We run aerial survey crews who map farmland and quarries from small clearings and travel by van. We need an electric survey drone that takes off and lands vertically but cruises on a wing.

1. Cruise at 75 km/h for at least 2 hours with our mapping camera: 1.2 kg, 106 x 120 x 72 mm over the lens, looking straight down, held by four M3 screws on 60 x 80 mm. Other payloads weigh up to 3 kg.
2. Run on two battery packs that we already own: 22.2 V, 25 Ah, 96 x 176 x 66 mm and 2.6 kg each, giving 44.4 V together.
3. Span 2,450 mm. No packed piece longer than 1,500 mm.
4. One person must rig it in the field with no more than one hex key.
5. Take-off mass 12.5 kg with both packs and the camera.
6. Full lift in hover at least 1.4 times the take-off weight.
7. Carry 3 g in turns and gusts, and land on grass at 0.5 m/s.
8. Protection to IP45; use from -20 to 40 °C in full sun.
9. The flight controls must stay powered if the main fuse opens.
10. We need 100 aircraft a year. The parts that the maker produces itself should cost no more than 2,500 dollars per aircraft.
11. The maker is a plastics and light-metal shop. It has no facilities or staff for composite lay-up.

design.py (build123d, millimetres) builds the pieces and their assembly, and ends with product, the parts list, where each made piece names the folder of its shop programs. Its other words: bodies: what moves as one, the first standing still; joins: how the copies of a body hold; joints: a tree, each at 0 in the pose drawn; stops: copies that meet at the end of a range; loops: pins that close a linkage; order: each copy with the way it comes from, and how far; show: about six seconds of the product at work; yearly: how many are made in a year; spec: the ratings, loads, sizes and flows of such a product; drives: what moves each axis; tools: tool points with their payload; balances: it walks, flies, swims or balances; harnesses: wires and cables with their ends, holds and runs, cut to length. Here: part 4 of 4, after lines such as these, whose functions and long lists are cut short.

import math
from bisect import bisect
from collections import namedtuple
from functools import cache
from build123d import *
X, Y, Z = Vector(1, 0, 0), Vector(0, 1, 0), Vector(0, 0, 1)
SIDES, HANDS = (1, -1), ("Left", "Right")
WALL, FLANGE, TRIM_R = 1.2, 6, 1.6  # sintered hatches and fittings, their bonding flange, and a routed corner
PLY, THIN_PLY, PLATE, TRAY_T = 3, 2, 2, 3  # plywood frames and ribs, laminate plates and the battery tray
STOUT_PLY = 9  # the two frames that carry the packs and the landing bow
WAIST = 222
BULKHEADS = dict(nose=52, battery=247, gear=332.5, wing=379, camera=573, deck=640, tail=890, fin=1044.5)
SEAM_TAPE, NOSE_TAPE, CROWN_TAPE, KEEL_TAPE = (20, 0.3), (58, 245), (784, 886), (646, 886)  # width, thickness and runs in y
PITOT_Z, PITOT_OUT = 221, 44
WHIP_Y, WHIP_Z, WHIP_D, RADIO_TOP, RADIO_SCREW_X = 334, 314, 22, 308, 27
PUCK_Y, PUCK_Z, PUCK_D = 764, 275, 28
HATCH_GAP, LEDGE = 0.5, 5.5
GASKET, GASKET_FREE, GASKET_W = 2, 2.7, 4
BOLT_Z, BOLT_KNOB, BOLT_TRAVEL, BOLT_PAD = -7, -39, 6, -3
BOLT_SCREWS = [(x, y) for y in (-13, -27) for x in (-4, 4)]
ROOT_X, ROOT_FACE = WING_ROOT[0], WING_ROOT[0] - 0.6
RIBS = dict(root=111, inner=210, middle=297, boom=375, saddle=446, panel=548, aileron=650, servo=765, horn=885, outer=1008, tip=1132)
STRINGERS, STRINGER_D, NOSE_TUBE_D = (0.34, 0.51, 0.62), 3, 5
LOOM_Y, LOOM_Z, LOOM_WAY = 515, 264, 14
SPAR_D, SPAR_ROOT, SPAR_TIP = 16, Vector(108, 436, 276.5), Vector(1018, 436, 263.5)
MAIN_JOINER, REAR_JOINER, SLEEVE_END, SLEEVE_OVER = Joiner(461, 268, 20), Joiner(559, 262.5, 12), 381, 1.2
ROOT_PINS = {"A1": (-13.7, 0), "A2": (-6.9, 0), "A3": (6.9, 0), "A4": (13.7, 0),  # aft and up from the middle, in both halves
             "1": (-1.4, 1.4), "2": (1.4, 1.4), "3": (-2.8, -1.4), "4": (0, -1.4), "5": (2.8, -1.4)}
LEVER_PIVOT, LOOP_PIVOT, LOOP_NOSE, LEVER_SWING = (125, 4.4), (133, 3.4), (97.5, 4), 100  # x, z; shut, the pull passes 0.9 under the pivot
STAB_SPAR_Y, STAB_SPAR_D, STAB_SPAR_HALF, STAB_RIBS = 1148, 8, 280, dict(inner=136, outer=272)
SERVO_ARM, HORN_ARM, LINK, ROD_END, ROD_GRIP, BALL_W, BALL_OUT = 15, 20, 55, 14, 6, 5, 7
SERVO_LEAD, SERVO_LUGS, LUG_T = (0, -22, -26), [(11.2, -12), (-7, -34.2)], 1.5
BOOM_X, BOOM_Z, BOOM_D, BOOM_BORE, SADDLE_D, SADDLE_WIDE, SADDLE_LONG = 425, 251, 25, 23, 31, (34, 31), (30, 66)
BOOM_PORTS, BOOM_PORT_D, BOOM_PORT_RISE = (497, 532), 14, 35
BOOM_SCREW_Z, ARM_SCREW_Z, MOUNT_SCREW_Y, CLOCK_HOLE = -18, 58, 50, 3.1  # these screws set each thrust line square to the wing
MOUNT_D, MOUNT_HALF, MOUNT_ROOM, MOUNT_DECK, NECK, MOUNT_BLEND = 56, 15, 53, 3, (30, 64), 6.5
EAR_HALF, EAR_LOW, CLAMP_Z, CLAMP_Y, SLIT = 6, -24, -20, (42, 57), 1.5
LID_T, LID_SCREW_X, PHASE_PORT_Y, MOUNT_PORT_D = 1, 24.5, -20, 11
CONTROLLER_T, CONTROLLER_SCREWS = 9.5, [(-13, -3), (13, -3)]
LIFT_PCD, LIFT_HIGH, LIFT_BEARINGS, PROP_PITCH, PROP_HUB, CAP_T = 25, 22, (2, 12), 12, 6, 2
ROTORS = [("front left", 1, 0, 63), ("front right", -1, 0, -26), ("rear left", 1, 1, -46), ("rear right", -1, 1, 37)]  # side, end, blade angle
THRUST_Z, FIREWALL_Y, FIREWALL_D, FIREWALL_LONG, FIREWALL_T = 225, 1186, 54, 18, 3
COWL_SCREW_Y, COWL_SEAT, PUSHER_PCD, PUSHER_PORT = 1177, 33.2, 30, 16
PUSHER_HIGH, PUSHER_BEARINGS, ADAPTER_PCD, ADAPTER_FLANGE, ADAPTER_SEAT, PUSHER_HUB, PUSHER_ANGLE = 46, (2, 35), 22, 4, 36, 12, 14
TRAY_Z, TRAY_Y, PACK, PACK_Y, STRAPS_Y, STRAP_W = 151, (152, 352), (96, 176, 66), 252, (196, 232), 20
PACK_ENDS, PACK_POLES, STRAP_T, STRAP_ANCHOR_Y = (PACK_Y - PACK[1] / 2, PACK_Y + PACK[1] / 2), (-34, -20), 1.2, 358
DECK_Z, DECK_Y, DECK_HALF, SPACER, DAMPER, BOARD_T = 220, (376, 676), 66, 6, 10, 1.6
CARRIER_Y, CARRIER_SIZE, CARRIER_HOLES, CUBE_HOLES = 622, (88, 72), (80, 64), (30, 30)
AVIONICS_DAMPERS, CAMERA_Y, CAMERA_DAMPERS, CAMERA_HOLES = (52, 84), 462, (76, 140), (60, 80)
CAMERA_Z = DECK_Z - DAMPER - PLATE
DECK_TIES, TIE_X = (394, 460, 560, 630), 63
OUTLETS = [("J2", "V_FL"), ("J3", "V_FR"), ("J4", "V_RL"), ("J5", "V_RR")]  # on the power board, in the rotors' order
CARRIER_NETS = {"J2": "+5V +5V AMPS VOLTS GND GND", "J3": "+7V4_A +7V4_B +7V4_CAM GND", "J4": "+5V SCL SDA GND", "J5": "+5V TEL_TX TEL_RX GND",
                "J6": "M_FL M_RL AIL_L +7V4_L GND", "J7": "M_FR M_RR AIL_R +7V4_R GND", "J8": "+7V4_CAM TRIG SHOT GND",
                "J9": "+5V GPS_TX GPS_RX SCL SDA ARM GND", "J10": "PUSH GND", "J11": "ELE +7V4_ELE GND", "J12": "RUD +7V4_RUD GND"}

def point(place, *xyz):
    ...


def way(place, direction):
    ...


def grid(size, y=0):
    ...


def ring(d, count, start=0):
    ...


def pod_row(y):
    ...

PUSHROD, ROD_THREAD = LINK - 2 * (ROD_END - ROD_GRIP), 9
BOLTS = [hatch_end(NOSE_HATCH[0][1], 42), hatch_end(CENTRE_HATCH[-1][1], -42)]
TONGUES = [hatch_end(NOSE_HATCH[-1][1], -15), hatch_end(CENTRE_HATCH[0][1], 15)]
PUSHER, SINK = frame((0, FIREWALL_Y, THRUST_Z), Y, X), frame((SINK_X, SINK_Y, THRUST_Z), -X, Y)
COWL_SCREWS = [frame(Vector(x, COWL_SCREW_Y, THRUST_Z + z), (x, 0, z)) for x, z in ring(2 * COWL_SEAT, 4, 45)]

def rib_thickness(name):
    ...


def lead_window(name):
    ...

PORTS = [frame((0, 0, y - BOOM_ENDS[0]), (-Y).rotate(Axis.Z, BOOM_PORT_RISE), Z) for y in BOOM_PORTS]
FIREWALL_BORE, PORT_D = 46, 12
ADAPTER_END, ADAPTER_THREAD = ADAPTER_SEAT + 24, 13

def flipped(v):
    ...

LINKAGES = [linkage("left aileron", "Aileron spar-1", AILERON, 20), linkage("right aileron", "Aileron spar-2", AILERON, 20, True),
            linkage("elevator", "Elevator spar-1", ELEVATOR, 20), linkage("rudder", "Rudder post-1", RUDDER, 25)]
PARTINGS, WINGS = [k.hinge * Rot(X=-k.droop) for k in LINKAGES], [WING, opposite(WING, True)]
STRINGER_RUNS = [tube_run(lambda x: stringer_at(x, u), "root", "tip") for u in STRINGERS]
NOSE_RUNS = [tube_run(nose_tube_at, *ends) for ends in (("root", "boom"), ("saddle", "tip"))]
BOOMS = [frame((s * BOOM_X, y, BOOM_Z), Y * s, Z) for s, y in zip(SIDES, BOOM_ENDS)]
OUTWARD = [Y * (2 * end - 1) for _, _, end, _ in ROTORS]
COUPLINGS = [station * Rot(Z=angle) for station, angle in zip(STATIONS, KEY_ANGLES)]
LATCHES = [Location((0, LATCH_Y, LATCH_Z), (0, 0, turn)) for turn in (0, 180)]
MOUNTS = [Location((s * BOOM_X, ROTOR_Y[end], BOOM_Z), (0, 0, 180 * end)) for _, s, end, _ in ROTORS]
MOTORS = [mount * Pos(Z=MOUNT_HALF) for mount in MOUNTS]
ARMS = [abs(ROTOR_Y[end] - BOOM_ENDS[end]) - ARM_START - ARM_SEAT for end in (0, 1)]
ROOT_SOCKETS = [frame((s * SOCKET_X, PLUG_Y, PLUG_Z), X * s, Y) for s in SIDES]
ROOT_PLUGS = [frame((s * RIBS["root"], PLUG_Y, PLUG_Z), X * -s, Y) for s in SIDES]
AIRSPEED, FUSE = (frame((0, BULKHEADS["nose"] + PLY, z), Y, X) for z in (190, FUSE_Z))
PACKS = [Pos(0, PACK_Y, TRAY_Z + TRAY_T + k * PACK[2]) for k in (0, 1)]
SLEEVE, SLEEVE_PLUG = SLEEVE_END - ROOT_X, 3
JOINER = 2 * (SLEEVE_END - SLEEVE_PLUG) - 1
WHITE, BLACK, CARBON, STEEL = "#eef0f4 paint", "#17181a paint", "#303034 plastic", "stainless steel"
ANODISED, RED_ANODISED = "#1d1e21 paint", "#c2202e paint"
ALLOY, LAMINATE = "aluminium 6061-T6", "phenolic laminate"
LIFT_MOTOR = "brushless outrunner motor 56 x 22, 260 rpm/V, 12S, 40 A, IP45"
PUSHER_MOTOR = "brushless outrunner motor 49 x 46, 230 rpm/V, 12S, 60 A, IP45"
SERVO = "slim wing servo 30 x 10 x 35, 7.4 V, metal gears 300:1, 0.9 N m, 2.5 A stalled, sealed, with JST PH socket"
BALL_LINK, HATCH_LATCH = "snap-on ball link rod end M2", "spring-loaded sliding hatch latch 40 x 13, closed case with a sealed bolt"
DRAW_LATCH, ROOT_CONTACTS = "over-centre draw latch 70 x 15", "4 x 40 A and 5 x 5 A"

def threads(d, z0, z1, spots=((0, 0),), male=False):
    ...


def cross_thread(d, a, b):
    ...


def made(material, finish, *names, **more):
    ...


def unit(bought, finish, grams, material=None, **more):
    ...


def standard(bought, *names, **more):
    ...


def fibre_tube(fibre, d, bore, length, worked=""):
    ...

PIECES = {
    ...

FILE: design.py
    **made(ALLOY, ANODISED, "Motor mount", threads=threads(2.5, -MOUNT_HALF, 7 - MOUNT_HALF, ring(2 * LID_SCREW_X, 2))
           + threads(2.5, MOUNT_HALF - MOUNT_DECK, MOUNT_HALF, CONTROLLER_SCREWS)
           + [cross_thread(3, [-SLIT / 2, y, CLAMP_Z], [-EAR_HALF, y, CLAMP_Z]) for y in CLAMP_Y]
           + [cross_thread(3, [MOUNT_HALF, MOUNT_SCREW_Y, 0], [BOOM_D / 2, MOUNT_SCREW_Y, 0])]),
    **made(ALLOY, RED_ANODISED, "Red cap", folder="propeller_cap"),
    **made(ALLOY, ANODISED, "Black cap", folder="propeller_cap"),
    **made(ALLOY, "aluminium", "Firewall", threads=[cross_thread(3, [*a, COWL_SCREW_Y - FIREWALL_Y], [*b, COWL_SCREW_Y - FIREWALL_Y])
                                                    for a, b in zip(ring(FIREWALL_D, 4, 45), ring(FIREWALL_BORE, 4, 45))]),
    **made("aluminium 7075-T6", ANODISED, "Propeller adapter", threads=threads(6, ADAPTER_END, ADAPTER_END - ADAPTER_THREAD, male=True)),
    **made("stainless steel 304", STEEL, "Pushrod",
           threads=threads(2, 0, ROD_THREAD, male=True) + threads(2, PUSHROD, PUSHROD - ROD_THREAD, male=True)),

    "Spar": fibre_tube("carbon", SPAR_D, SPAR_D - 2, round((SPAR_TIP - SPAR_ROOT).length)),
    "Stringer": fibre_tube("carbon", STRINGER_D, STRINGER_D - 1, STRINGER_RUNS[0][0]),
    "Inner nose tube": fibre_tube("carbon", NOSE_TUBE_D, NOSE_TUBE_D - 1, NOSE_RUNS[0][0]),
    "Outer nose tube": fibre_tube("carbon", NOSE_TUBE_D, NOSE_TUBE_D - 1, NOSE_RUNS[1][0]),
    **{f"{name} tape": unit(f"woven glass tape {SEAM_TAPE[0]} x {SEAM_TAPE[1]} x {b - a}", "#d8dccb fabric", round((b - a) / 100, 1), "fabric")
       for name, (a, b) in (("Nose", NOSE_TAPE), ("Keel", KEEL_TAPE), ("Crown", CROWN_TAPE))},
    "Stabiliser spar": fibre_tube("carbon", STAB_SPAR_D, STAB_SPAR_D - 2, 2 * STAB_SPAR_HALF),
    "Main joiner": fibre_tube("carbon", MAIN_JOINER.d, MAIN_JOINER.d - 2, JOINER),
    "Rear joiner": fibre_tube("carbon", REAR_JOINER.d, REAR_JOINER.d - 2, JOINER),
    # Each wing sleeve is closed by a resin plug, the joiner's stop, which is drawn in one with it
    **{f"{name} {where} sleeve": fibre_tube("glass", j.d + SLEEVE_OVER, j.d + 0.1, length)
       for name, j in (("Main", MAIN_JOINER), ("Rear", REAR_JOINER)) for where, length in (("body", 2 * ROOT_FACE), ("wing", SLEEVE))},
    "Front arm": fibre_tube("carbon", BOOM_D, BOOM_BORE, ARMS[0], ", cross-drilled"),
    "Rear arm": fibre_tube("carbon", BOOM_D, BOOM_BORE, ARMS[1], ", cross-drilled"),
    "Lift stator": unit(LIFT_MOTOR, BLACK, 115, threads=threads(3, 0, 3.5, ring(LIFT_PCD, 4, 45))),
    "Lift rotor": unit(LIFT_MOTOR, BLACK, 80, threads=threads(3, LIFT_HIGH, 17.5, ring(PROP_PITCH, 2))),
    "Pusher stator": unit(PUSHER_MOTOR, BLACK, 240, threads=threads(4, 0, 7, ring(PUSHER_PCD, 4, 45))),
    "Pusher rotor": unit(PUSHER_MOTOR, BLACK, 150, threads=threads(3, PUSHER_HIGH, 41, ring(ADAPTER_PCD, 3))),
    "Lift controller": unit("brushless speed controller 12S 60 A, potted", "#3a3d44 plastic", 40),
    "Pusher controller": unit("brushless speed controller 12S 115 A, potted", "#3a3d44 plastic", 70),
    "Clockwise propeller": unit("carbon propeller 17 x 5.8 in, clockwise", "#4a4a4e plastic", 32),
    "Anticlockwise propeller": unit("carbon propeller 17 x 5.8 in, anticlockwise", "#4a4a4e plastic", 32),
    "Pusher propeller": unit("wooden pusher propeller 15 x 9 in, hub drilled for two drive pins", "walnut", 35, "beech"),
    "Servo": unit(SERVO, "#8a1c24 paint", 26),
    "Servo arm": unit(SERVO, BLACK, 3, threads=threads(2, 4.5, 2.5, [(SERVO_ARM, 0)])),
    "Rod end": unit(BALL_LINK, "black plastic", 0.4, threads=[cross_thread(2, [ROD_END, 0, 0], [ROD_END - ROD_GRIP - 0.8, 0, 0])]),
    "Link ball": unit(BALL_LINK, "brass", 0.4),
    "Root socket": unit(f"D-sub 9W4 socket, {ROOT_CONTACTS}, float mounting", "#c9a74a plastic", 18),
    "Root plug": unit(f"D-sub 9W4 plug, {ROOT_CONTACTS}", "#c9a74a plastic", 18),
    "Boom connector": unit("round socket insert 15 mm, 2 x 35 A and 2 signal contacts", "#e0b020 plastic", 5),
    "Arm connector": unit("round plug insert 15 mm, 2 x 35 A and 2 signal contacts", "#e0b020 plastic", 5),
    **{name: unit(DRAW_LATCH, STEEL, grams, "stainless steel 304") for name, grams in (("Wing latch", 6), ("Latch lever", 4), ("Latch loop", 2))},
    "Boom grommet": unit("rubber grommet for a 14 hole in 1 mm wall, bore 11", "black rubber", 0.4, "rubber EPDM"),
    "Latch keeper": unit("keeper for draw latch", STEEL, 3, "stainless steel 304"),
    "Bolt case": unit(HATCH_LATCH, "black plastic", 4, threads=threads(2, BOLT_PAD, BOLT_Z - 2, BOLT_SCREWS)),
    "Hatch bolt": unit(HATCH_LATCH, STEEL, 3),
    "Nose gasket": unit("soft self-adhesive foam tape (10 kPa at 30%) 4 x 3 x 660", "#202020 plastic", 1, "foam"),
    "Centre gasket": unit("soft self-adhesive foam tape (10 kPa at 30%) 4 x 3 x 815", "#202020 plastic", 1, "foam"),
    "Belly gasket": unit("soft self-adhesive foam tape (10 kPa at 30%) 4 x 3 x 615", "#202020 plastic", 1, "foam"),
    "Window": unit("optical glass window 66 x 2", "clear", 17, "glass"),
    "Battery": unit("lithium-ion pouch battery 6S 22.2 V 25 Ah, anti-spark AS150 contacts, with protection board and thermistor", "#23507a plastic", 2600),
    "Main fuse": unit("fuse 200 A 58 V and tap fuse 7.5 A in one holder with leads", "black plastic", 32),
    "Strap": unit("hook-and-loop strap 20 x 550", "black fabric", 10, "fabric"),
    "Long strap": unit("hook-and-loop strap 20 x 550", "black fabric", 10, "fabric"),
    "Autopilot": unit("autopilot cube 38 x 38 x 22, 5 V 2.5 W, 80-way DF17 header, with inertial sensors and barometer", "#2b2d31 paint", 35,
                      threads=threads(2.5, 0, 7, grid(CUBE_HOLES))),
    "Camera": unit("mapping camera 61 MP, 35 mm lens, 7.4 V 6 W", "#2b2d31 paint", 1200, threads=threads(3, 0, -8, grid(CAMERA_HOLES))),
    "Pitot": unit("pitot-static tube 6 x 60", "aluminium", 5),
    "Airspeed sensor": unit("differential pressure airspeed sensor, I2C, 5 V", "black plastic", 8),
    "Radio": unit("telemetry and control radio 900 MHz, 5 V 3 W, SMA", "aluminium", 55,
                  threads=threads(3, 0, -6, ring(2 * RADIO_SCREW_X, 2)) + threads(6.35, WHIP_Z - RADIO_TOP + 7, WHIP_Z - RADIO_TOP - 1, male=True)),
    "Whip antenna": unit("whip antenna 900 MHz, 208 long, SMA", "black plastic", 24, threads=threads(6.35, 0, 9)),
    "GNSS puck": unit("RTK GNSS receiver 28 x 12, 5 V, with compass and arming button in its top", "black plastic", 18),
    "Damper": unit("rubber vibration mount 10 x 10, M3 female both ends", "black rubber", 2.5, threads=threads(3, 0, 3.5) + threads(3, DAMPER, 6.5)),
    "Standoff": unit("hexagon standoff M3 x 6, male and female", "brass", 1, threads=threads(3, -7, 0, male=True) + threads(3, SPACER, 1)),
    **standard("BEARING 696", "Lift bearing outer", "Lift bearing inner"),
    **standard("BEARING 686", "Pusher bearing outer", "Pusher bearing inner"),
    **standard("DIN6799 5", "Lift clip", "Pusher clip"),
    **standard("FOOT 16x4", "Foot"),
    **standard("ISO2338 4x8", "Key pin"),
    **standard("ISO2338 2x8", "Drive pin"),
    **standard("ISO4026 M3x10", "Boom screw", finish=STEEL),
    **standard("ORING 25x1.5", "Collar ring"),
    **standard("TAPPING 2.2x6.5", "Latch screw", "Keeper screw", "Lug screw", "Cover screw", "Loom screw", "Aileron screw", finish=STEEL),
    **standard("TAPPING 2.2x9.5", "Belly screw", finish=STEEL),
    **standard("TAPPING 2.2x13", "Horn screw", finish=STEEL),
    **standard("TAPPING 2.9x13", "Skid screw", finish=STEEL),
    **standard("TAPPING 2.9x9.5", "Socket screw"),
    **standard("TAPPING 2.9x9.5", "Sleeve screw", "Sink screw", finish=BLACK),
    # Screws in metal threads that have no lock nut go in with medium threadlocker, which is not listed as a join
    **standard("ISO7045 M2x8", "Bolt screw", finish=STEEL),
    **standard("ISO7380 M2.5x6", "Lid screw"),
    **standard("ISO7380 M3x4", "Arm screw", "Mount screw", finish=STEEL),
    **standard("ISO7380 M3x5", "Plate screw"),
    **standard("ISO7380 M3x6", "Board screw", "Deck screw", "Camera screw"),
    **standard("ISO7380 M3x8", "Plug screw"),
    **standard("ISO7380 M3x10", "Radio screw", "Holder screw", finish=STEEL),
    **standard("ISO7380 M3x10", "Cowl screw", finish=BLACK),
    **standard("ISO7380 M3x12", "Cap screw", finish=STEEL),
    **standard("ISO7380 M4x20", "Bow screw"),
    **standard("ISO10642 M3x6", "Motor screw"),
    **standard("ISO4762 M2x8", "Link screw"),
    **standard("ISO4762 M2x14", "Horn bolt"),
    **standard("ISO4762 M2.5x6", "Autopilot screw"),
    **standard("ISO4762 M2.5x12", "Controller screw"),
    **standard("ISO4762 M3x8", "Adapter screw"),
    **standard("ISO4762 M3x12", "Clamp screw"),
    **standard("ISO4762 M4x8", "Pusher screw"),
    **standard("ISO4762 M4x25", "Stabiliser screw", finish=STEEL),
    **standard("ISO4032 M2", "Rod nut"),
    **standard("ISO4032 M3", "Plug nut"),
    **standard("ISO4032 M4", "Fin nut", finish=STEEL),
    **standard("ISO10511 M2", "Horn nut"),
    **standard("ISO10511 M3", "Standoff nut", "Holder nut"),
    **standard("ISO10511 M4", "Bow nut"),
    **standard("ISO7040 M6", "Propeller nut"),
}


# ---------------------------------------------------------------- bodies, joints and joins

def copies(name, count, batch=0):
    """The names of one batch of copies: copies("Screw", 2, 1) is Screw-3 and Screw-4."""
    return [f"{name}-{batch * count + k + 1}" for k in range(count)]


HATCHES, HATCH_SCREWS = ("Nose", "Centre"), (copies("Bolt screw", 4), copies("Bolt screw", 2, 2))
PROPELLERS = ["Clockwise propeller-1", "Anticlockwise propeller-1", "Anticlockwise propeller-2", "Clockwise propeller-2"]
CAPS = ["Red cap-1", "Black cap-1", "Black cap-2", "Red cap-2"]
ARM_TUBES, COLLARS = ([f"{end} {what}-{k}" for end in ("Front", "Rear") for k in (1, 2)] for what in ("arm", "collar"))
HORNS, STRIPS = ([f"Aileron {what}-1", f"Aileron {what}-2", f"Elevator {what}-1", f"Rudder {what}-1"] for what in ("horn", "hinge"))
SURFACES = [*([f"{hand} lower aileron skin-1", f"{hand} aileron block-1", f"{hand} upper aileron skin-1", f"Aileron screw-{i + 1}"]
              for i, hand in enumerate(HANDS)), ["Lower elevator skin-1", "Elevator block-1", "Upper elevator skin-1"], ["Rudder-1"]]
FUSELAGE, NOSE = ([f"{hand} {what} shell-1" for hand in HANDS] for what in ("fuselage", "nose"))
STAB_RIB_COPIES = copies("Inner stabiliser rib", 2) + copies("Outer stabiliser rib", 2)
BODIES, JOINTS, LOOPS, DRIVES, STOPS, JOINS = {"airframe": FUSELAGE[:1]}, [], [], [], [], []


def joint(name, kind, members, at, axis, on="airframe", **more):
    BODIES[name] = members
    JOINTS.append({"name": name, "type": kind, "on": on, "moves": name, "at": at, "axis": axis, **more})


def join(how, first, *others):
    JOINS.extend([other, first, how] for other in others)


def servo_travel(k):
    return round(math.degrees(math.asin(HORN_ARM / SERVO_ARM * math.sin(math.radians(k.travel)))))


for i, (name, s, *_) in enumerate(ROTORS):
    n = i + 1
    joint(f"{name} rotor", "hinge", [f"Lift rotor-{n}", f"Lift clip-{n}", PROPELLERS[i], CAPS[i], *copies("Cap screw", 2, i),
                                     *copies("Lift bearing inner", 2, i)], MOTORS[i].position, Z)
    DRIVES.append({"joint": f"{name} rotor", "by": [f"Lift stator-{n}", f"Lift rotor-{n}"], "rated": 0.8, "peak": 1.4, "speed": 45000})
    join("press", f"Lift stator-{n}", *copies("Lift bearing outer", 2, i))
    join("press", f"Lift rotor-{n}", *copies("Lift bearing inner", 2, i))
    join("glue", f"Boom socket-{n}", f"Boom tube-{SIDES.index(s) + 1}")
    join("glue", f"Arm plug-{n}", ARM_TUBES[i], f"Arm connector-{n}")
    join("press", f"Arm plug-{n}", f"Key pin-{n}")
    join("clamp", f"Motor mount-{n}", ARM_TUBES[i])

# Seen from its nut the pusher turns anticlockwise, so that the propeller's drag tightens the right-hand thread
joint("pusher", "hinge", ["Pusher rotor-1", "Pusher clip-1", "Propeller adapter-1", "Pusher propeller-1", "Propeller washer-1", "Propeller nut-1",
                          *copies("Adapter screw", 3), *copies("Drive pin", 2), *copies("Pusher bearing inner", 2)], PUSHER.position, Y)
DRIVES.append({"joint": "pusher", "by": ["Pusher stator-1", "Pusher rotor-1"], "rated": 0.9, "peak": 2, "speed": 51000})

for i, k in enumerate(LINKAGES):
    n, (arm_ball, horn_ball) = i + 1, copies("Link ball", 2, i)
    joint(f"{k.name} servo", "hinge", [f"Servo arm-{n}", f"Link screw-{n}", arm_ball], k.arm.position, way(k.arm, Z),
          range=[-servo_travel(k), servo_travel(k)])
    joint(k.name, "hinge", [*SURFACES[i], HORNS[i], f"Horn bolt-{n}", f"Horn nut-{n}", horn_ball, *copies("Horn screw", 2, i)],
          k.hinge.position, way(k.hinge, X), range=[-k.travel, k.travel], flexes=STRIPS[i])
    pushrod = [f"Pushrod-{n}", *copies("Rod end", 2, i), *copies("Rod nut", 2, i)]
    loop = {"between": [f"{k.name} rod", k.name], "at": k.balls[1].position, "axis": way(k.balls[1], Z)}
    if k.name == "elevator":  # its servo stands upright in the fin, so the rod swivels both ways
        joint("elevator rod", "ball", pushrod, k.balls[0].position, way(k.arm, Z), "elevator servo",
              range={"tilt": [-8, 8], "lean": [-6, 2], "turn": [-27, 27]})
        LOOPS.append({**loop, "type": "ball"})
    else:  # ball links too, but in a flat linkage, where they work as hinges
        joint(f"{k.name} rod", "hinge", pushrod, k.balls[0].position, way(k.arm, Z), f"{k.name} servo")
        LOOPS.append(loop)
    DRIVES.append({"joint": f"{k.name} servo", "by": [f"Servo-{n}", f"Servo arm-{n}"], "rated": 0.6, "peak": 0.9, "speed": 400})
    if k.name == "rudder":
        join("glue", STRIPS[i], "Rudder-1", k.carrier)
    else:
        lower, filler, upper = SURFACES[i][:3]
        join("glue", lower, filler, upper)
        join("glue", upper, filler)
        join("glue", STRIPS[i], upper, k.carrier)

# Hatches, wings and arms come off by hand (bolt, latch, collar) and the stabiliser by two screws, once the elevator's link
# is snapped off the servo's ball; in flight they are one body
for i, name in enumerate(HATCHES):  # a spring inside the bought latch keeps each bolt shot
    bolt, pair = f"{name.lower()} hatch bolt", [f"Hatch bolt-{i + 1}", f"Bolt case-{i + 1}"]
    joint(bolt, "slide", pair[:1], point(BOLTS[i], 0, -20, BOLT_Z), way(BOLTS[i], -Y), range=[0, BOLT_TRAVEL], holds_by=pair)
    STOPS += [{"joint": bolt, "at": at, "between": pair} for at in (0, BOLT_TRAVEL)]

for i, hand in enumerate(HANDS):
    n = i + 1
    ribs, latch, across = [f"{name.title()} rib-{n}" for name in RIBS], f"{hand.lower()} latch", way(LATCHES[i], Y)
    shut = [f"Latch lever-{n}", f"Wing latch-{n}"]  # the root seal's push holds the lever past centre, down on its base
    joint(latch, "hinge", shut[:1], point(LATCHES[i], LEVER_PIVOT[0], 0, LEVER_PIVOT[1]), -across, range=[0, LEVER_SWING], holds_by=shut)
    joint(f"{latch} loop", "hinge", [f"Latch loop-{n}"], point(LATCHES[i], LOOP_PIVOT[0], 0, LOOP_PIVOT[1]), across, latch)
    STOPS.append({"joint": latch, "at": 0, "between": shut})
    LOOPS.append({"between": ["airframe", f"{latch} loop"], "type": "slot", "at": point(LATCHES[i], LOOP_NOSE[0], 0, LOOP_NOSE[1]), "axis": Y, "along": X})
    upper, lower = (f"{hand} {face} wing skin-1" for face in ("upper", "lower"))
    saddles = [f"{hand} {end} saddle-1" for end in ("front", "rear")]
    for skin in (upper, lower):
        join("glue", skin, *ribs, *saddles, f"{hand} wing tip-1", f"Inner nose tube-{n}", f"Outer nose tube-{n}")
    join("glue", lower, upper, f"{hand} loom frame-1", f"{hand} servo frame-1", f"Aileron spar-{n}")
    join("glue", upper, f"{hand} latch tray-1", STRIPS[i], *copies("Stringer", 3, i))
    for seat in saddles:
        join("glue", seat, f"Boom tube-{n}", f"Boom rib-{n}", f"Saddle rib-{n}")
    for stringer in copies("Stringer", 3, i):
        join("glue", stringer, *ribs[:5])  # the thin ribs carry it in their notches
    join("glue", f"Spar-{n}", *ribs[:-1])
    join("glue", f"Aileron spar-{n}", *ribs[-4:-1])
    join("snap", f"Boom tube-{n}", *copies("Boom grommet", 2, i))
    join("glue", f"Root rib-{n}", f"{hand} latch tray-1", f"Connector seal-{n}", *copies("Plug nut", 2, i))
    join("glue", f"Main wing sleeve-{n}", *ribs[:4])
    join("glue", f"Rear wing sleeve-{n}", *ribs[:4])
    join("glue", f"{hand} root plate-1", FUSELAGE[i], "Main body sleeve-1", "Rear body sleeve-1")
    join("glue", f"{hand} shoulder heel-1", FUSELAGE[i])
    join("glue", FUSELAGE[i], NOSE[i], *(f"{name.title()} bulkhead-1" for name in list(BULKHEADS)[2:]), "Centre hatch frame-1", "Belly frame-1",
         "Bow seat-1", "Antenna pad-1", "Puck pad-1", "Tail collar-1", "Fin cap-1", "Rudder post-1", "Keel tape-1", "Crown tape-1")
    join("glue", NOSE[i], "Nose bulkhead-1", "Battery bulkhead-1", "Nose hatch frame-1", "Pitot seat-1", "Nose tape-1")

join("glue", FUSELAGE[1], FUSELAGE[0], "Elevator servo frame-1", "Rudder servo frame-1")
join("glue", *NOSE)
JOINS += [[f"{a}-1", f"{b}-1", "glue"] for a, b in (("Nose gasket", "Nose hatch frame"), ("Centre gasket", "Centre hatch frame"),
                                                    ("Belly gasket", "Belly frame"), ("Pitot", "Pitot seat"), ("GNSS puck", "Puck pad"),
                                                    ("Fin cap", "Fin bulkhead"))]
join("glue", "Bow seat-1", "Gear bulkhead-1", "Battery bulkhead-1", "Battery tray-1", *copies("Bow nut", 4))
for member in ("Upper stabiliser skin-1", "Lower stabiliser skin-1", "Stabiliser spar-1"):
    join("glue", member, "Stabiliser block-1", *STAB_RIB_COPIES)
join("glue", "Lower stabiliser skin-1", "Upper stabiliser skin-1", "Elevator spar-1")
join("glue", "Upper stabiliser skin-1", "Elevator hinge-1")
join("glue", "Battery tray-1", "Battery bulkhead-1", "Gear bulkhead-1", "Front stop-1", "Rear stop-1")
join("glue", "Deck-1", "Wing bulkhead-1", "Camera bulkhead-1", "Deck bulkhead-1", "Rear stop-1")
join("glue", "Nose bulkhead-1", "Airspeed sensor-1")
join("glue", "Belly cover-1", "Window-1")
join("glue", "Heat sink-1", "Pusher controller-1")  # heat-conducting adhesive
join("glue", "Landing bow-1", *copies("Foot", 2))
join("glue", "Fin cap-1", *copies("Fin nut", 2))
join("glue", "Tail collar-1", "Firewall-1")
join("press", "Pusher stator-1", *copies("Pusher bearing outer", 2))
join("press", "Pusher rotor-1", *copies("Pusher bearing inner", 2))
join("press", "Propeller adapter-1", *copies("Drive pin", 2))
# The straps are drawn tight through their slots and closed by hooks and loops, not knotted
JOINS += [[strap, held, "tie"] for strap in copies("Strap", 2) for held in copies("Battery", 2)] + [["Long strap-1", "Battery-2", "tie"]]


# ---------------------------------------------------------------- order of assembly

def put(names, direction=None, travel=30, **more):
    return {"put": [names] if isinstance(names, str) else names, **({"from": direction, "travel": travel} if direction else {}), **more}


def group(name, *group_steps):
    return {"group": name, "steps": list(group_steps)}


def servo_steps(i):
    n, out = i + 1, way(LINKAGES[i].arm, X)
    return [put([f"Servo-{n}", f"Servo arm-{n}"], out), put(copies("Lug screw", 2, i), out, 15),
            put(f"Servo cover-{n}", out), put(copies("Cover screw", 4, i), out, 12)]


def surface_steps(i):
    k = LINKAGES[i]
    aft, up = way(PARTINGS[i], Y), way(k.hinge, Z)
    first, *others = SURFACES[i]
    return [group(k.name, put(first), put(STRIPS[i], up if others else -aft), *(put(name, up) for name in others),
                  put(HORNS[i], way(k.hinge, -Z), 12), put(copies("Horn screw", 2, i), way(k.hinge, Z), 18)),
            put(f"@{k.name}", aft, 70)]


def link_steps(i):
    k, n = LINKAGES[i], i + 1
    ends, balls, along = copies("Rod end", 2, i), copies("Link ball", 2, i), (k.balls[1].position - k.balls[0].position).normalized()
    nuts = [put(name, along * -s, 10) for name, s in zip(copies("Rod nut", 2, i), SIDES)]
    return [group(f"{k.name} link", put(f"Pushrod-{n}"), *nuts, put([ends[0], balls[0]], -along, 10), put([ends[1], balls[1]], along, 10)),
            put(f"@{k.name} link", path=[Y * -9, way(k.arm, X) * 30]), put(f"Link screw-{n}", way(k.arm, Z), 9),
            put(f"Horn bolt-{n}", way(k.balls[1], Z), 16), put(f"Horn nut-{n}", way(k.balls[1], -Z), 3.2)]


def wing_steps(i):
    hand, n, out = HANDS[i], i + 1, X * SIDES[i]
    sockets, connectors = ([put(f"Boom {what}-{j + 1}", OUTWARD[j], 45) for j in (i, i + 2)] for what in ("socket", "connector"))
    along = (flipped(SPAR_TIP - SPAR_ROOT) if i else SPAR_TIP - SPAR_ROOT).normalized()
    grommets = [put(name, way(BOOMS[i] * port, Z)) for name, port in zip(copies("Boom grommet", 2, i), PORTS)]
    # Ribs and tubes are bonded on the bench; the wing is built up and wired in its lower mould, then closed
    return [group(f"{hand} frame", put(f"Root rib-{n}"), put(copies("Plug nut", 2, i), out),
                  put([f"Main wing sleeve-{n}", f"Rear wing sleeve-{n}"], out),
                  *(put(f"{name} rib-{n}", out, 180) for name in ("Inner", "Middle", "Boom")), put(f"Spar-{n}", along, 280),
                  *(put(f"{name.title()} rib-{n}", along, SPAR_TIP.X + 10 - RIBS[name]) for name in list(RIBS)[4:-1]),
                  put(copies("Stringer", 3, i), Z), put(f"Tip rib-{n}", out), put([f"Inner nose tube-{n}", f"Outer nose tube-{n}"], -Y),
                  put(f"Aileron spar-{n}", Y, 70), put(f"Root plug-{n}", -out), put(copies("Plug screw", 2, i), -out, 15),
                  put(f"{hand} latch tray-1", Z)),
            group(f"{hand} boom", put(f"Boom tube-{n}"), *grommets, put(f"{hand} front saddle-1", -Y, 50), put(f"{hand} rear saddle-1", Y, 90),
                  *sockets, *connectors, put([f"Boom screw-{n}", f"Boom screw-{n + 2}"], -Z)),
            group(f"{hand} wing", put(f"{hand} lower wing skin-1"), put([f"{hand} loom frame-1", f"{hand} servo frame-1"], Z),
                  put(f"@{hand} boom", Z, 50), put(f"@{hand} frame", Z, 60), put(f"{hand} upper wing skin-1", Z, 50),
                  put(f"{hand} wing tip-1", out), put(f"Connector seal-{n}", -out),
                  put(f"Loom cover-{n}", -Z), put(copies("Loom screw", 2, i), -Z), *servo_steps(i), *surface_steps(i), *link_steps(i)),
            put(f"@{hand} wing", out, 310),
            # The latch is hooked on and screwed down with the wing home
            put([f"Wing latch-{n}", f"Latch lever-{n}", f"Latch loop-{n}"], path=[out * -2, Z * 30]), put(copies("Latch screw", 2, i), Z)]


def motor_steps(kind, i, place):
    n, up = i + 1, way(place, Z)
    low, high = zip(copies(f"{kind} bearing outer", 2, i), copies(f"{kind} bearing inner", 2, i))
    return group(f"{kind} motor {n}", put(f"{kind} stator-{n}"), put(low, -up), put(high, up), put(f"{kind} rotor-{n}", up, 50),
                 put(f"{kind} clip-{n}", path=[way(place, -X) * 5.5, up * -10]))


def arm_steps(i):
    n, name, out = i + 1, f"{ROTORS[i][0]} arm", OUTWARD[i]
    return [motor_steps("Lift", i, MOTORS[i]),
            group(name, put(f"Arm plug-{n}"), put(f"Key pin-{n}", way(COUPLINGS[i], X), 10), put(COLLARS[i], out, 70), put(ARM_TUBES[i], out, 50),
                  put(f"Arm screw-{n}", Z), put(f"Arm connector-{n}", -out), put(f"Motor mount-{n}", out, 40),
                  put([f"Mount screw-{n}", *copies("Clamp screw", 2, i)], way(MOUNTS[i], X)),
                  put(f"@Lift motor {n}", Z), put(copies("Motor screw", 4, i), -Z, 40), put(f"Lift controller-{n}", -Z, 40),
                  put(copies("Controller screw", 2, i), -Z, 40), put(f"Mount lid-{n}", -Z), put(copies("Lid screw", 2, i), -Z)),
            put(f"Collar ring-{n}", out, 20), put(f"@{name}", out, 40)]


def hatch_steps(i):
    name, up = HATCHES[i], way(BOLTS[i], Z)
    return [put(f"{name} gasket-1", Z, 60),
            group(f"{name} lid", put(f"{name} hatch-1"), put([f"Bolt case-{i + 1}", f"Hatch bolt-{i + 1}"], -up), put(HATCH_SCREWS[i], up)),
            put(f"@{name} lid", turn={"at": point(TONGUES[i], 0, -LEDGE, -2 * WALL - GASKET), "axis": way(TONGUES[i], -X), "angle": 3.5},
                path=[way(TONGUES[i], -Y) * 5, Z * 70], aside={f"Hatch bolt-{i + 1}": way(BOLTS[i], -Y) * BOLT_TRAVEL})]


ORDER = [
    # Frames and fittings are bonded into the left shell, and the tail's leads are laid in it, before the right shell closes it
    put(FUSELAGE[0]), put("Left root plate-1", -X, 120), put(["Keel tape-1", "Crown tape-1"], -X), put("Puck pad-1", -X),
    put(["Belly frame-1", "Centre hatch frame-1"], -X, 100), put("Bow seat-1", -X, 60), put(copies("Bow nut", 4), Z),
    put("Gear bulkhead-1", path=[Z * 6, X * -200]),
    group("deck", put("Deck-1"), put("Wing bulkhead-1", -Y, 50), put(["Camera bulkhead-1", "Deck bulkhead-1"], -Z),
          put(copies("Damper", 4), Z), put(copies("Deck screw", 4), -Z), put(copies("Damper", 4, 1), -Z),
          put(copies("Deck screw", 4, 1), Z), put(copies("Standoff", 4), Z), put(copies("Standoff nut", 4), -Z)),
    put("@deck", -X, 110), put(["Tail collar-1", "Fin cap-1", "Rudder post-1"], -X, 40), put("Fin bulkhead-1", -X, 40), put("Tail bulkhead-1", -X, 50),
    *(put(name, Y * s, 15) for name, s in zip(copies("Fin nut", 2), SIDES)),
    group("right half", put(FUSELAGE[1]), put("Right root plate-1", X, 120), put(["Elevator servo frame-1", "Rudder servo frame-1"], X)),
    put("@right half", -X, 110), *(put(f"{hand} shoulder heel-1", X * s) for hand, s in zip(HANDS, SIDES)),
    put("Antenna pad-1", path=[Z * -10, Y * -90]), put("GNSS puck-1", Z),
    put(["Main body sleeve-1", "Rear body sleeve-1"], X, 230),
    put(copies("Sleeve screw", 2), Z), put("Radio-1", path=[Z * -16, Y * -110]), put(copies("Radio screw", 2), Z),
    group("nose", put(NOSE[0]), put(["Nose tape-1", "Pitot seat-1"], -X), put("Pitot-1", -Y), put("Nose bulkhead-1", -X, 60),
          put(["Battery bulkhead-1", "Nose hatch frame-1"], -X, 100), put("Main fuse-1", Y), put("Holder screw-1", Y), put("Holder nut-1", -Y, 12),
          put("Airspeed sensor-1", Y), put(NOSE[1], -X, 100),
          put("Battery tray-1", path=[Z * 20, Y * 140]), put(["Front stop-1", "Rear stop-1"], Z, 170)),
    put("@nose", -Y, 100),
    motor_steps("Pusher", 0, PUSHER),
    group("pusher drive", put("Firewall-1"), put("@Pusher motor 1", Y), put(copies("Pusher screw", 4), -Y),
          put("Propeller adapter-1", Y), put(copies("Adapter screw", 3), Y, 70), put(copies("Drive pin", 2), Y)),
    group("cooled controller", put("Heat sink-1"), put("Pusher controller-1", X)),
    *servo_steps(2), *servo_steps(3),
    *surface_steps(3), *link_steps(3), put("Tail skid-1", -Z), put(copies("Skid screw", 2), -Z, 45),
    put("@pusher drive", Y, 80), put("Cowl-1", Y, 140), *(put(f"Cowl screw-{k + 1}", way(place, Z), 14) for k, place in enumerate(COWL_SCREWS)),
    put("Sink gasket-1", -X), put("@cooled controller", -X), put(copies("Sink screw", 2), -X),
    *(step for i, s in enumerate(SIDES) for step in (put(f"Root socket-{i + 1}", X * s), put(copies("Socket screw", 2, i), X * s),
                                                     put(f"Latch keeper-{i + 1}", Z), put(copies("Keeper screw", 2, i), Z))),
    put("Power board-1", Z, 100), put(copies("Board screw", 4), Z, 90),
    group("flight controller", put("Carrier board-1"), put("Autopilot-1", Z), put(copies("Autopilot screw", 4), -Z)),
    group("avionics", put("Avionics plate-1"), put(copies("Standoff", 4, 1), Z), put(copies("Standoff nut", 4, 1), -Z),
          put("@flight controller", Z), put(copies("Board screw", 4, 1), Z)),
    put("@avionics", Z, 90), put(copies("Plate screw", 4), Z, 80),
    put(copies("Bow pad", 2), -Z), put("Landing bow-1", -Z), put(copies("Bow screw", 4), -Z), put(copies("Foot", 2), -Z), put("Whip antenna-1", Z),
    # The packs go in before the wings, in the field too: their weight keeps the aircraft upright with one wing on
    put("Battery-1", path=[Z * 22, Y * -81, Z * 150]), put("Battery-2", path=[Y * -81, Z * 110]),
    put(copies("Strap", 2), in_place="wound"), put("Long strap-1", in_place="wound"),
    put(["Main joiner-1", "Rear joiner-1"], X, 520), *wing_steps(0), *wing_steps(1),
    *(step for i in range(4) for step in arm_steps(i)),
    group("stabiliser frame", put("Stabiliser block-1"), put("Stabiliser spar-1", X, 300),
          *(put(name, X * s, 160) for name, s in zip(STAB_RIB_COPIES, SIDES * 2))),
    group("stabiliser", put("Lower stabiliser skin-1"), put("@stabiliser frame", Z), put("Elevator spar-1", Z), put("Upper stabiliser skin-1", Z),
          *surface_steps(2)),
    put("@stabiliser", Z), put(copies("Stabiliser screw", 2), Z), *link_steps(2),
    put(PROPELLERS, Z), put(CAPS, Z), put(copies("Cap screw", 8), Z),
    put("Pusher propeller-1", Y), put("Propeller washer-1", Y), put("Propeller nut-1", Y),
    group("payload", put("Camera-1"), put("Camera plate-1", Z), put(copies("Camera screw", 4), Z)),
    put("@payload", -Z, 100), put(copies("Plate screw", 4, 1), -Z, 100),
    group("payload cover", put("Belly cover-1"), put("Window-1", Z)),
    put("Belly gasket-1", -Z), put("@payload cover", -Z), put(copies("Belly screw", 4), -Z),
    *hatch_steps(0), *hatch_steps(1),
]

# ---------------------------------------------------------------- wiring
# Rails   VBAT, VBUS  two 6S packs in series, 44.4 V: 7 A in cruise, 50 A in hover, 88 A in transition, 164 A for seconds with all drives at peak;
#                     AS150 plugs, AWG8, a 200 A fuse against a dead short, and the shunt on the power board
#         VTAP        a 7.5 A tap ahead of that fuse also feeds the regulators: the aircraft still glides under control if it opens
#         +7V4_A      5 A, left aileron and elevator      +7V4_B  5 A, right aileron and rudder      each servo has a 2 A resettable fuse
#         +7V4_CAM    5 A, the payload alone              +5V     5 A, autopilot, GNSS, radio and airspeed sensor
# Lift motors    each has its own 30 A fuse, AWG14 pair and two root contacts (17 A rated, 29 A peak), and a 60 A controller in its mount
# Pusher motor   60 A fuse, AWG12 pair (21 A rated, 47 A peak), 115 A controller on the heat sink; signal PUSH on a lead of its own
# Servos         AIL_L and AIL_R in the root and wing harnesses; ELE and RUD each on a lead down the tail cone
# Sensors        GNSS, airspeed, radio and camera each have a lead to the carrier board; two hoses join the pitot to its sensor
# Stopping       the arming button in the GNSS puck (ARM) and the radio's kill command inhibit the drives; any battery plug isolates them
HARNESSES = []
SIGNAL_COLOURS = ("white", "yellow", "green", "blue", "orange")


def socket(board, ref, **more):
    return {"board": f"{board} board-1", "ref": ref, "keyed": "labelled sleeve and lead length", **more}


def terminal(on, by, at, out, row=X, **more):
    return {"on": on, "by": by, "at": at, "out": out, "row": row, **more}


def servo_lead(i):
    return terminal(f"Servo-{i + 1}", "JST PH 3", point(LINKAGES[i].case, *SERVO_LEAD), -Y, way(LINKAGES[i].case, Z))


def dab(on, at, along=Y, **more):
    """A bead of silicone, which peels off for repairs."""
    return {"by": "glue", "on": on, "at": at, "along": along, **more}


def deck_tie(s, k, lift):
    return {"tie": "Deck-1", "at": [s * TIE_X, DECK_TIES[k], DECK_Z + PLY + lift], "along": Y}


def pole(pack, k):
    """k is 0 for minus and 1 for plus."""
    return terminal(f"Battery-{pack + 1}", "bullet", point(PACKS[pack], PACK_POLES[k], -PACK[1] / 2, PACK[2] / 2), -Y,
                    amps=150, mm2=10, after="Long strap-1", keyed="pin for minus, socket for plus, and sleeve colour")


def root_cups(half, i, pins):
    """Both halves of a wing's connector take their solder cups from one table."""
    place = {"socket": ROOT_SOCKETS, "plug": ROOT_PLUGS}[half][i]
    cups = {pin: point(place, 0, 0, -6) + Vector(0, *ROOT_PINS[pin]) for pin in pins}
    return terminal(f"Root {half}-{i + 1}", "solder", sum(cups.values(), Vector()) / len(cups), way(place, -Z), Y, pins=cups)


def wall_tape(shells, s, y, lift, rise=0):
    return {"by": "tape", "on": shells[SIDES.index(s)], "at": [s * (pod_row(y)[1] - 2 * WALL - lift), y, WAIST + rise],
            "along": [s * (pod_row(y + 1)[1] - pod_row(y)[1]), 1, 0]}


def leads(nets, a, b, gauge, amps=0.3):
    """Pin for pin from end a to end b."""
    colour = lambda net, k: "black" if net == "GND" else "red" if net.startswith(("+", "V_")) else SIGNAL_COLOURS[k % 5]
    return [[net, f"{a}.{k + 1}", f"{b}.{k + 1}", f"AWG{gauge} silicone {colour(net, k)}", amps if colour(net, k) in ("red", "black") else 0.02]
            for k, net in enumerate(nets.split())]


def motor_pair(rotor, a, b):
    """From the minus and plus pins a to those of b."""
    return [[net, p, q, f"AWG14 silicone {colour}", 17] for net, p, q, colour in zip(("GND", OUTLETS[rotor][1]), a, b, ("black", "red"))]


def phases(prefix, gauge, amps):
    return [[f"{prefix}_{phase}", f"esc.{k + 1}", f"motor.{k + 1}", f"AWG{gauge} silicone black", amps] for k, phase in enumerate("UVW")]


def contacts(i, z):
    return {str(k + 1): point(COUPLINGS[i], x, y, z) for k, (x, y) in enumerate(ring(7, 2) + ring(9, 2, 90))}


def covered(cover, *via):
    return {"via": via, "cover": cover}


def harness(name, after, ends, runs, wires=(), **more):
    HARNESSES.append({"name": name, "after": after, "ends": ends, "runs": runs, "wires": wires, **more})


FRONT_FRAME_Y, TAIL_FRAME_Y = BULKHEADS["battery"] + STOUT_PLY / 2, BULKHEADS["tail"] + PLY / 2
ROOT_POWER = (("A2", "A1"), ("A3", "A4"))  # minus and plus of the front and the rear motor: the grounds flank the signals
harness("Series link", "Long strap-1", {"lower": pole(0, 1), "upper": pole(1, 0)}, [["lower", 115, [-27, 116, 220], "upper"]],
        [["MID", "lower.1", "upper.1", "AWG8 silicone yellow", 50]])
harness("Fuse lead", "Holder nut-1", {"pack": pole(1, 1), "fuse": terminal("Main fuse-1", "lead", point(FUSE, -14, 12, 10), -Z)},
        [["fuse", 135, [-14, 84, 215], [-12, 114, 244], "pack"]], [["VPACK", "pack.1", "fuse.1", "AWG8 silicone red", 50]])
harness("Battery", "@nose",
        {"board": socket("Power", "J1", mm2=10), "tap": socket("Power", "J7"), "pack": pole(0, 0),
         "fuse": terminal("Main fuse-1", "lead", point(FUSE, 16, 0, 8), X, Z, pitch=6)},
        [["pack", 200, [-26, 112, 180], [30, 108, 196], "wall"], ["fuse", 140, [46, 84, 238], "wall"], covered("braid", "wall", 83, "frame"),
         ["frame", 149, "deck", 136, [32, 446, 238], [4, 468, 248], "board"], ["deck", 122, [44, 446, 238], [22, 468, 246], "tap"]],
        [["GND", "pack.1", "board.2", "AWG8 silicone black", 50], ["VBAT", "fuse.1", "board.1", "AWG8 silicone red", 50],
         ["VTAP", "fuse.2", "tap.1", "AWG18 silicone orange", 2.2]],
        holds={"wall": wall_tape(NOSE, 1, 172, 6.8), "frame": dab("Battery bulkhead-1", [59, FRONT_FRAME_Y, 228]), "deck": deck_tie(1, 0, 6.6)})

for i, (hand, s) in enumerate(zip(HANDS, SIDES)):
    n, nets = i + 1, CARRIER_NETS[f"J{6 + i}"]
    *throttles, aileron_net, rail, _ = nets.split()
    wires = [[aileron_net, "root.3", "unit.1", "AWG24 silicone orange", 0.02], [rail, "root.4", "unit.2", "AWG24 silicone red", 1],
             ["GND", "root.5", "splice.1", "AWG24 silicone black", 1], ["GND", "splice.1", "unit.3", "AWG24 silicone black", 1]]
    for k, end in enumerate(("front", "rear")):
        rotor, cups = i + 2 * k, [f"root.{pin}" for pin in ROOT_POWER[k]]
        harness(f"{hand} {end} supply", "@avionics", {"board": socket("Power", OUTLETS[rotor][0]), "root": root_cups("socket", i, ROOT_POWER[k])},
                [["board", 100, [s * 44, (505, 525)[k], 278], "root"]], motor_pair(rotor, ("board.1", "board.2"), cups))
        wires += motor_pair(rotor, cups, (f"{end}.1", f"{end}.2"))
        wires += [[throttles[k], f"root.{k + 1}", f"{end}.3", "AWG26 silicone white", 0.02],
                  ["GND", "splice.1", f"{end}.4", "AWG26 silicone black", 0.02]]
    harness(f"{hand} root signals", "@avionics", {"board": socket("Carrier", f"J{6 + i}"), "root": root_cups("socket", i, "12345")},
            [covered("braid", "board", 72, [s * 48, 590, 273], "sleeve", 84, [s * 60, 532, 258], [s * 72, 513, 258], "root")],
            leads(nets, "board", "root", 24, 1), holds={"sleeve": dab("Rear body sleeve-1", [s * 60, REAR_JOINER.y, REAR_JOINER.z + 9])})
    # The loom is fixed in the open frame; its branches are led into the boom's ports, which the loom cover keeps within reach
    spots = {name: (LOOM_Y, LOOM_Z - 1.5) for name in ("inner", "middle", "boom")} | {"saddle": (LOOM_Y, LOOM_Z + 5.2)}
    spots |= {name: (y, lead_window(name).bounding_box().min.Y + 1.8) for name, y in (("panel", 505), ("aileron", 496), ("servo", 482))}
    holds = {name: dab(f"{name.title()} rib-{n}", [s * (RIBS[name] + rib_thickness(name) / 2), *spot], X) for name, spot in spots.items()}
    harness(f"{hand} wing", f"Root plug-{n}",
            {"root": root_cups("plug", i, ROOT_PINS), "unit": servo_lead(i),
             "splice": {"by": "splice", "at": [s * 254, LOOM_Y, LOOM_Z - 1.5], "along": X * s},
             **{end: terminal(f"Boom connector-{j + 1}", "solder", point(COUPLINGS[j], 0, 0, -22), -OUTWARD[j], pins=contacts(j, -22))
                for end, j in (("front", i), ("rear", i + 2))}},
            [covered("braid", "root", 97, "inner", 43, "splice"), covered("braid", "splice", 45, "middle", 80, "boom"),
             ["boom", 184, [s * 400, 504, 266], [s * 415, BOOM_PORTS[0], 258], [s * BOOM_X, 478, 248], "front"],
             ["boom", 180, [s * 400, 525, 266], [s * 415, BOOM_PORTS[1], 258], [s * BOOM_X, 552, 248], "rear"],
             covered("twisted", "boom", 75, [s * 404, LOOM_Y, 270], [s * BOOM_X, LOOM_Y, 269], "saddle", 105, "panel", 105, "aileron", 119,
                     "servo", 84, [s * 792, 474, 259], "unit")],
            wires, holds=holds)

for i, (name, _, end, _) in enumerate(ROTORS):
    n, net = i + 1, "M_" + "".join(word[0] for word in name.upper().split())
    harness(f"{name.capitalize()} arm", f"Lift controller-{n}",
            {"plug": terminal(f"Arm connector-{n}", "lead", point(COUPLINGS[i], 0, 0, 3), OUTWARD[i], pins=contacts(i, 3)),
             "esc": terminal(f"Lift controller-{n}", "solder", point(MOUNTS[i], 0, 6, 0), -OUTWARD[i], pitch=4)},
            [covered("braid", "plug", ARMS[end] + 27, "neck", 25, "esc")],
            motor_pair(i, ("plug.1", "plug.2"), ("esc.1", "esc.2")) + leads(f"- - {net} GND", "plug", "esc", 26, 0.02)[2:],
            holds={"neck": dab(f"Motor mount-{n}", point(MOUNTS[i], 0, NECK[0], -5))})
    harness(f"{name.capitalize()} phases", f"Lift controller-{n}",
            {"motor": terminal(f"Lift stator-{n}", "lead", point(MOTORS[i], 0, PHASE_PORT_Y, 0), -Z, pitch=3),
             "esc": terminal(f"Lift controller-{n}", "solder", MOUNTS[i].position, OUTWARD[i], pitch=4)},
            [["motor", 28, "esc"]], phases(net, 16, 15))

# The tail's leads are fixed to its bulkhead in the open shell, and taped to the walls before the avionics fill the hatch
harness("Pusher supply", "Tail bulkhead-1",
        {"board": socket("Power", "J6", after="@avionics"),
         "esc": terminal("Pusher controller-1", "solder", point(SINK, -27.5, 5, -11), -Y, Z, pitch=5.5)},
        [["board", 155, [-14, 556, 282], [-50, 582, 258], "deck"], covered("braid", "deck", 135, "wall", 150, "frame"), ["frame", 214, [-10, 1030, 220], "esc"]],
        leads("GND V_PUSH", "board", "esc", 12, 21),
        holds={"deck": {**deck_tie(-1, 3, 5), "after": "@right half"}, "wall": {**wall_tape(FUSELAGE, -1, 760, 5.2), "after": "@right half"},
               "frame": dab("Tail bulkhead-1", [-8, TAIL_FRAME_Y, 195])})
harness("Pusher phases", "@pusher drive",
        {"esc": terminal("Pusher controller-1", "solder", point(SINK, -20, 0, -14), X, Z, pitch=4),
         "motor": terminal("Pusher stator-1", "lead", point(PUSHER, PUSHER_PORT, 0, 0), -Y, Z, pitch=3.7)},
        [covered("braid", "esc", 125, [12, 1122, THRUST_Z], "motor")], phases("PUSH", 14, 22))
TAIL_LEADS = [("Pusher signal", "J10", 8, terminal("Pusher controller-1", "solder", point(SINK, -27.5, -8, -10), -Y, Z, pitch=1.5),
               [228, [4, 1020, 216]]),
              ("Elevator", "J11", -8, servo_lead(2), [280, [3, 1020, 208], [0, 1070, 245], [0, 1096, 284]]),
              ("Rudder", "J12", -22, servo_lead(3), [245, [0, 1020, 194], [0, 1075, 176]])]
for k, (name, ref, x, end, last_run) in enumerate(TAIL_LEADS):
    harness(name, "Tail bulkhead-1", {"board": socket("Carrier", ref, after="@avionics"), "unit": end},
            [covered("twisted", "board", 144 + 5 * k, [x, 668, 263], [38 + x / 3, 712, 238 - 5 * k], "wall", 146, "frame", *last_run, "unit")],
            leads(CARRIER_NETS[ref], "board", "unit", 24, 1),
            holds={"wall": {**wall_tape(FUSELAGE, 1, 765, 2.3, 5 - 5 * k), "after": "@right half"}, "frame": dab("Tail bulkhead-1", [11 - 5 * k, TAIL_FRAME_Y, 192])})

for name, a, b, x, gauge, amps in (("Avionics supply", "J8", "J2", 23, 26, 0.6), ("Servo supply", "J9", "J3", -24, 18, 5)):
    harness(name, "@avionics", {"a": socket("Power", a), "b": socket("Carrier", b)},
            [covered("twisted", "a", 70, [x, 560, 250], [x, 582, 263], "b")], leads(CARRIER_NETS[b], "a", "b", gauge, amps))
harness("Airspeed", "@avionics",
        {"board": socket("Carrier", "J4"), "unit": terminal("Airspeed sensor-1", "JST GH 4", point(AIRSPEED, -7, 0, 12), Y)},
        [covered("twisted", "unit", 126, "nose", 102, "frame", 106, "wall", 120, "deck", 104, "corner", 88, [-40, 572, 242], [-12, 580, 260], "board")],
        leads(CARRIER_NETS["J4"], "board", "unit", 26),
        holds={"nose": wall_tape(NOSE, -1, 150, 1.8), "frame": dab("Battery bulkhead-1", [-64, FRONT_FRAME_Y, 228]),
               "wall": wall_tape(FUSELAGE, -1, 350, 1.8, 6), "deck": deck_tie(-1, 1, 2), "corner": deck_tie(-1, 2, 2)})
harness("Radio", "@avionics", {"board": socket("Carrier", "J5"), "unit": terminal("Radio-1", "JST GH 4", [20, WHIP_Y + 20, RADIO_TOP - 9], Y)},
        [covered("twisted", "unit", 150, [28, 380, 288], [70, 420, 242], "deck", 104, "corner", 88, [40, 572, 242], [12, 580, 260], "board")],
        leads(CARRIER_NETS["J5"], "board", "unit", 26, 0.6), holds={"deck": deck_tie(1, 1, 2), "corner": deck_tie(1, 2, 2)})
harness("GNSS", "@avionics",
        {"board": socket("Carrier", "J9", fitted_in_place=True), "unit": terminal("GNSS puck-1", "lead", [0, PUCK_Y, PUCK_Z - 9], -Z, pitch=1.1)},
        [covered("twisted", "unit", 145, [10, 745, 250], [26, 668, 263], "board")], leads(CARRIER_NETS["J9"], "board", "unit", 26))
harness("Camera", "@payload", {"board": socket("Carrier", "J8"), "unit": terminal("Camera-1", "JST XH 4", [-30, CAMERA_Y + 60, CAMERA_Z - 30], Y)},
        [covered("twisted", "unit", 130, [-62, 546, 190], [-76, 556, 228], "wall", 90, [-64, 630, 264], "board")],
        leads(CARRIER_NETS["J8"], "board", "unit", 24, 0.8), holds={"wall": wall_tape(FUSELAGE, -1, 588, 2.2, 10)})
for name, at, out, x, lead_by in (("Pitot hose", [0, 16, PITOT_Z], Y, 2, [115, [1, 84, 216]]),
                                  ("Static hose", [3, 13.5, PITOT_Z], X, 9, [125, [20, 36, 221], [13, 84, 216]])):
    harness(name, "Airspeed sensor-1",
            {"pitot": terminal("Pitot-1", "fitting", at, out, Z), "sensor": terminal("Airspeed sensor-1", "fitting", point(AIRSPEED, x, 0, 12), Y)},
            [["pitot", *lead_by, "sensor"]], cables=[{"kind": "silicone hose 3x1.5", "d": 3, "from": "pitot", "to": "sensor"}])


def rotors(turns):
    return {f"{name} rotor": 360 * turns * (1 if "Anti" in prop else -1) for (name, *_), prop in zip(ROTORS, PROPELLERS)}


def servos(share):
    return {f"{k.name} servo": share * servo_travel(k) for k in LINKAGES}


product = {
    "name": "Electric 4+1 VTOL fixed-wing survey drone, 2450 mm span",
    "yearly": 100,
    "pieces": PIECES, "bodies": BODIES, "joins": JOINS, "joints": JOINTS, "loops": LOOPS, "stops": STOPS, "drives": DRIVES,
    "harnesses": HARNESSES, "order": ORDER,
    "tools": [{"on": "Camera plate-1", "at": [0, CAMERA_Y, CAMERA_Z], "payload_kg": 3}],
    "balances": True,
    # Here hatches, root plugs and couplings are sealed, boards varnished and controllers
    # potted, and the motors are built to IP45, but servo slots, cowl inlets and the wing roots only drain
    "spec": {"size": [2450, None, None], "grams": 12500, "volts": 44.4, "ip": 45,
             "loads": [{"on": mount, "newtons": 55, "way": Z} for mount in copies("Motor mount", 4)]},
    "show": [{"move": servos(0.9), "seconds": 0.6}, {"move": servos(-0.9), "seconds": 0.8}, {"move": servos(0), "seconds": 0.4},  # control check
             {"move": rotors(5), "seconds": 1.8, "steady": True},  # hover
             {"move": {**rotors(8), "pusher": 1080}, "seconds": 1.2, "steady": True},  # transition
             {"move": {"pusher": 2880, **servos(0.6)}, "seconds": 1.6, "steady": True}],  # cruise, turning onto the next survey line
}
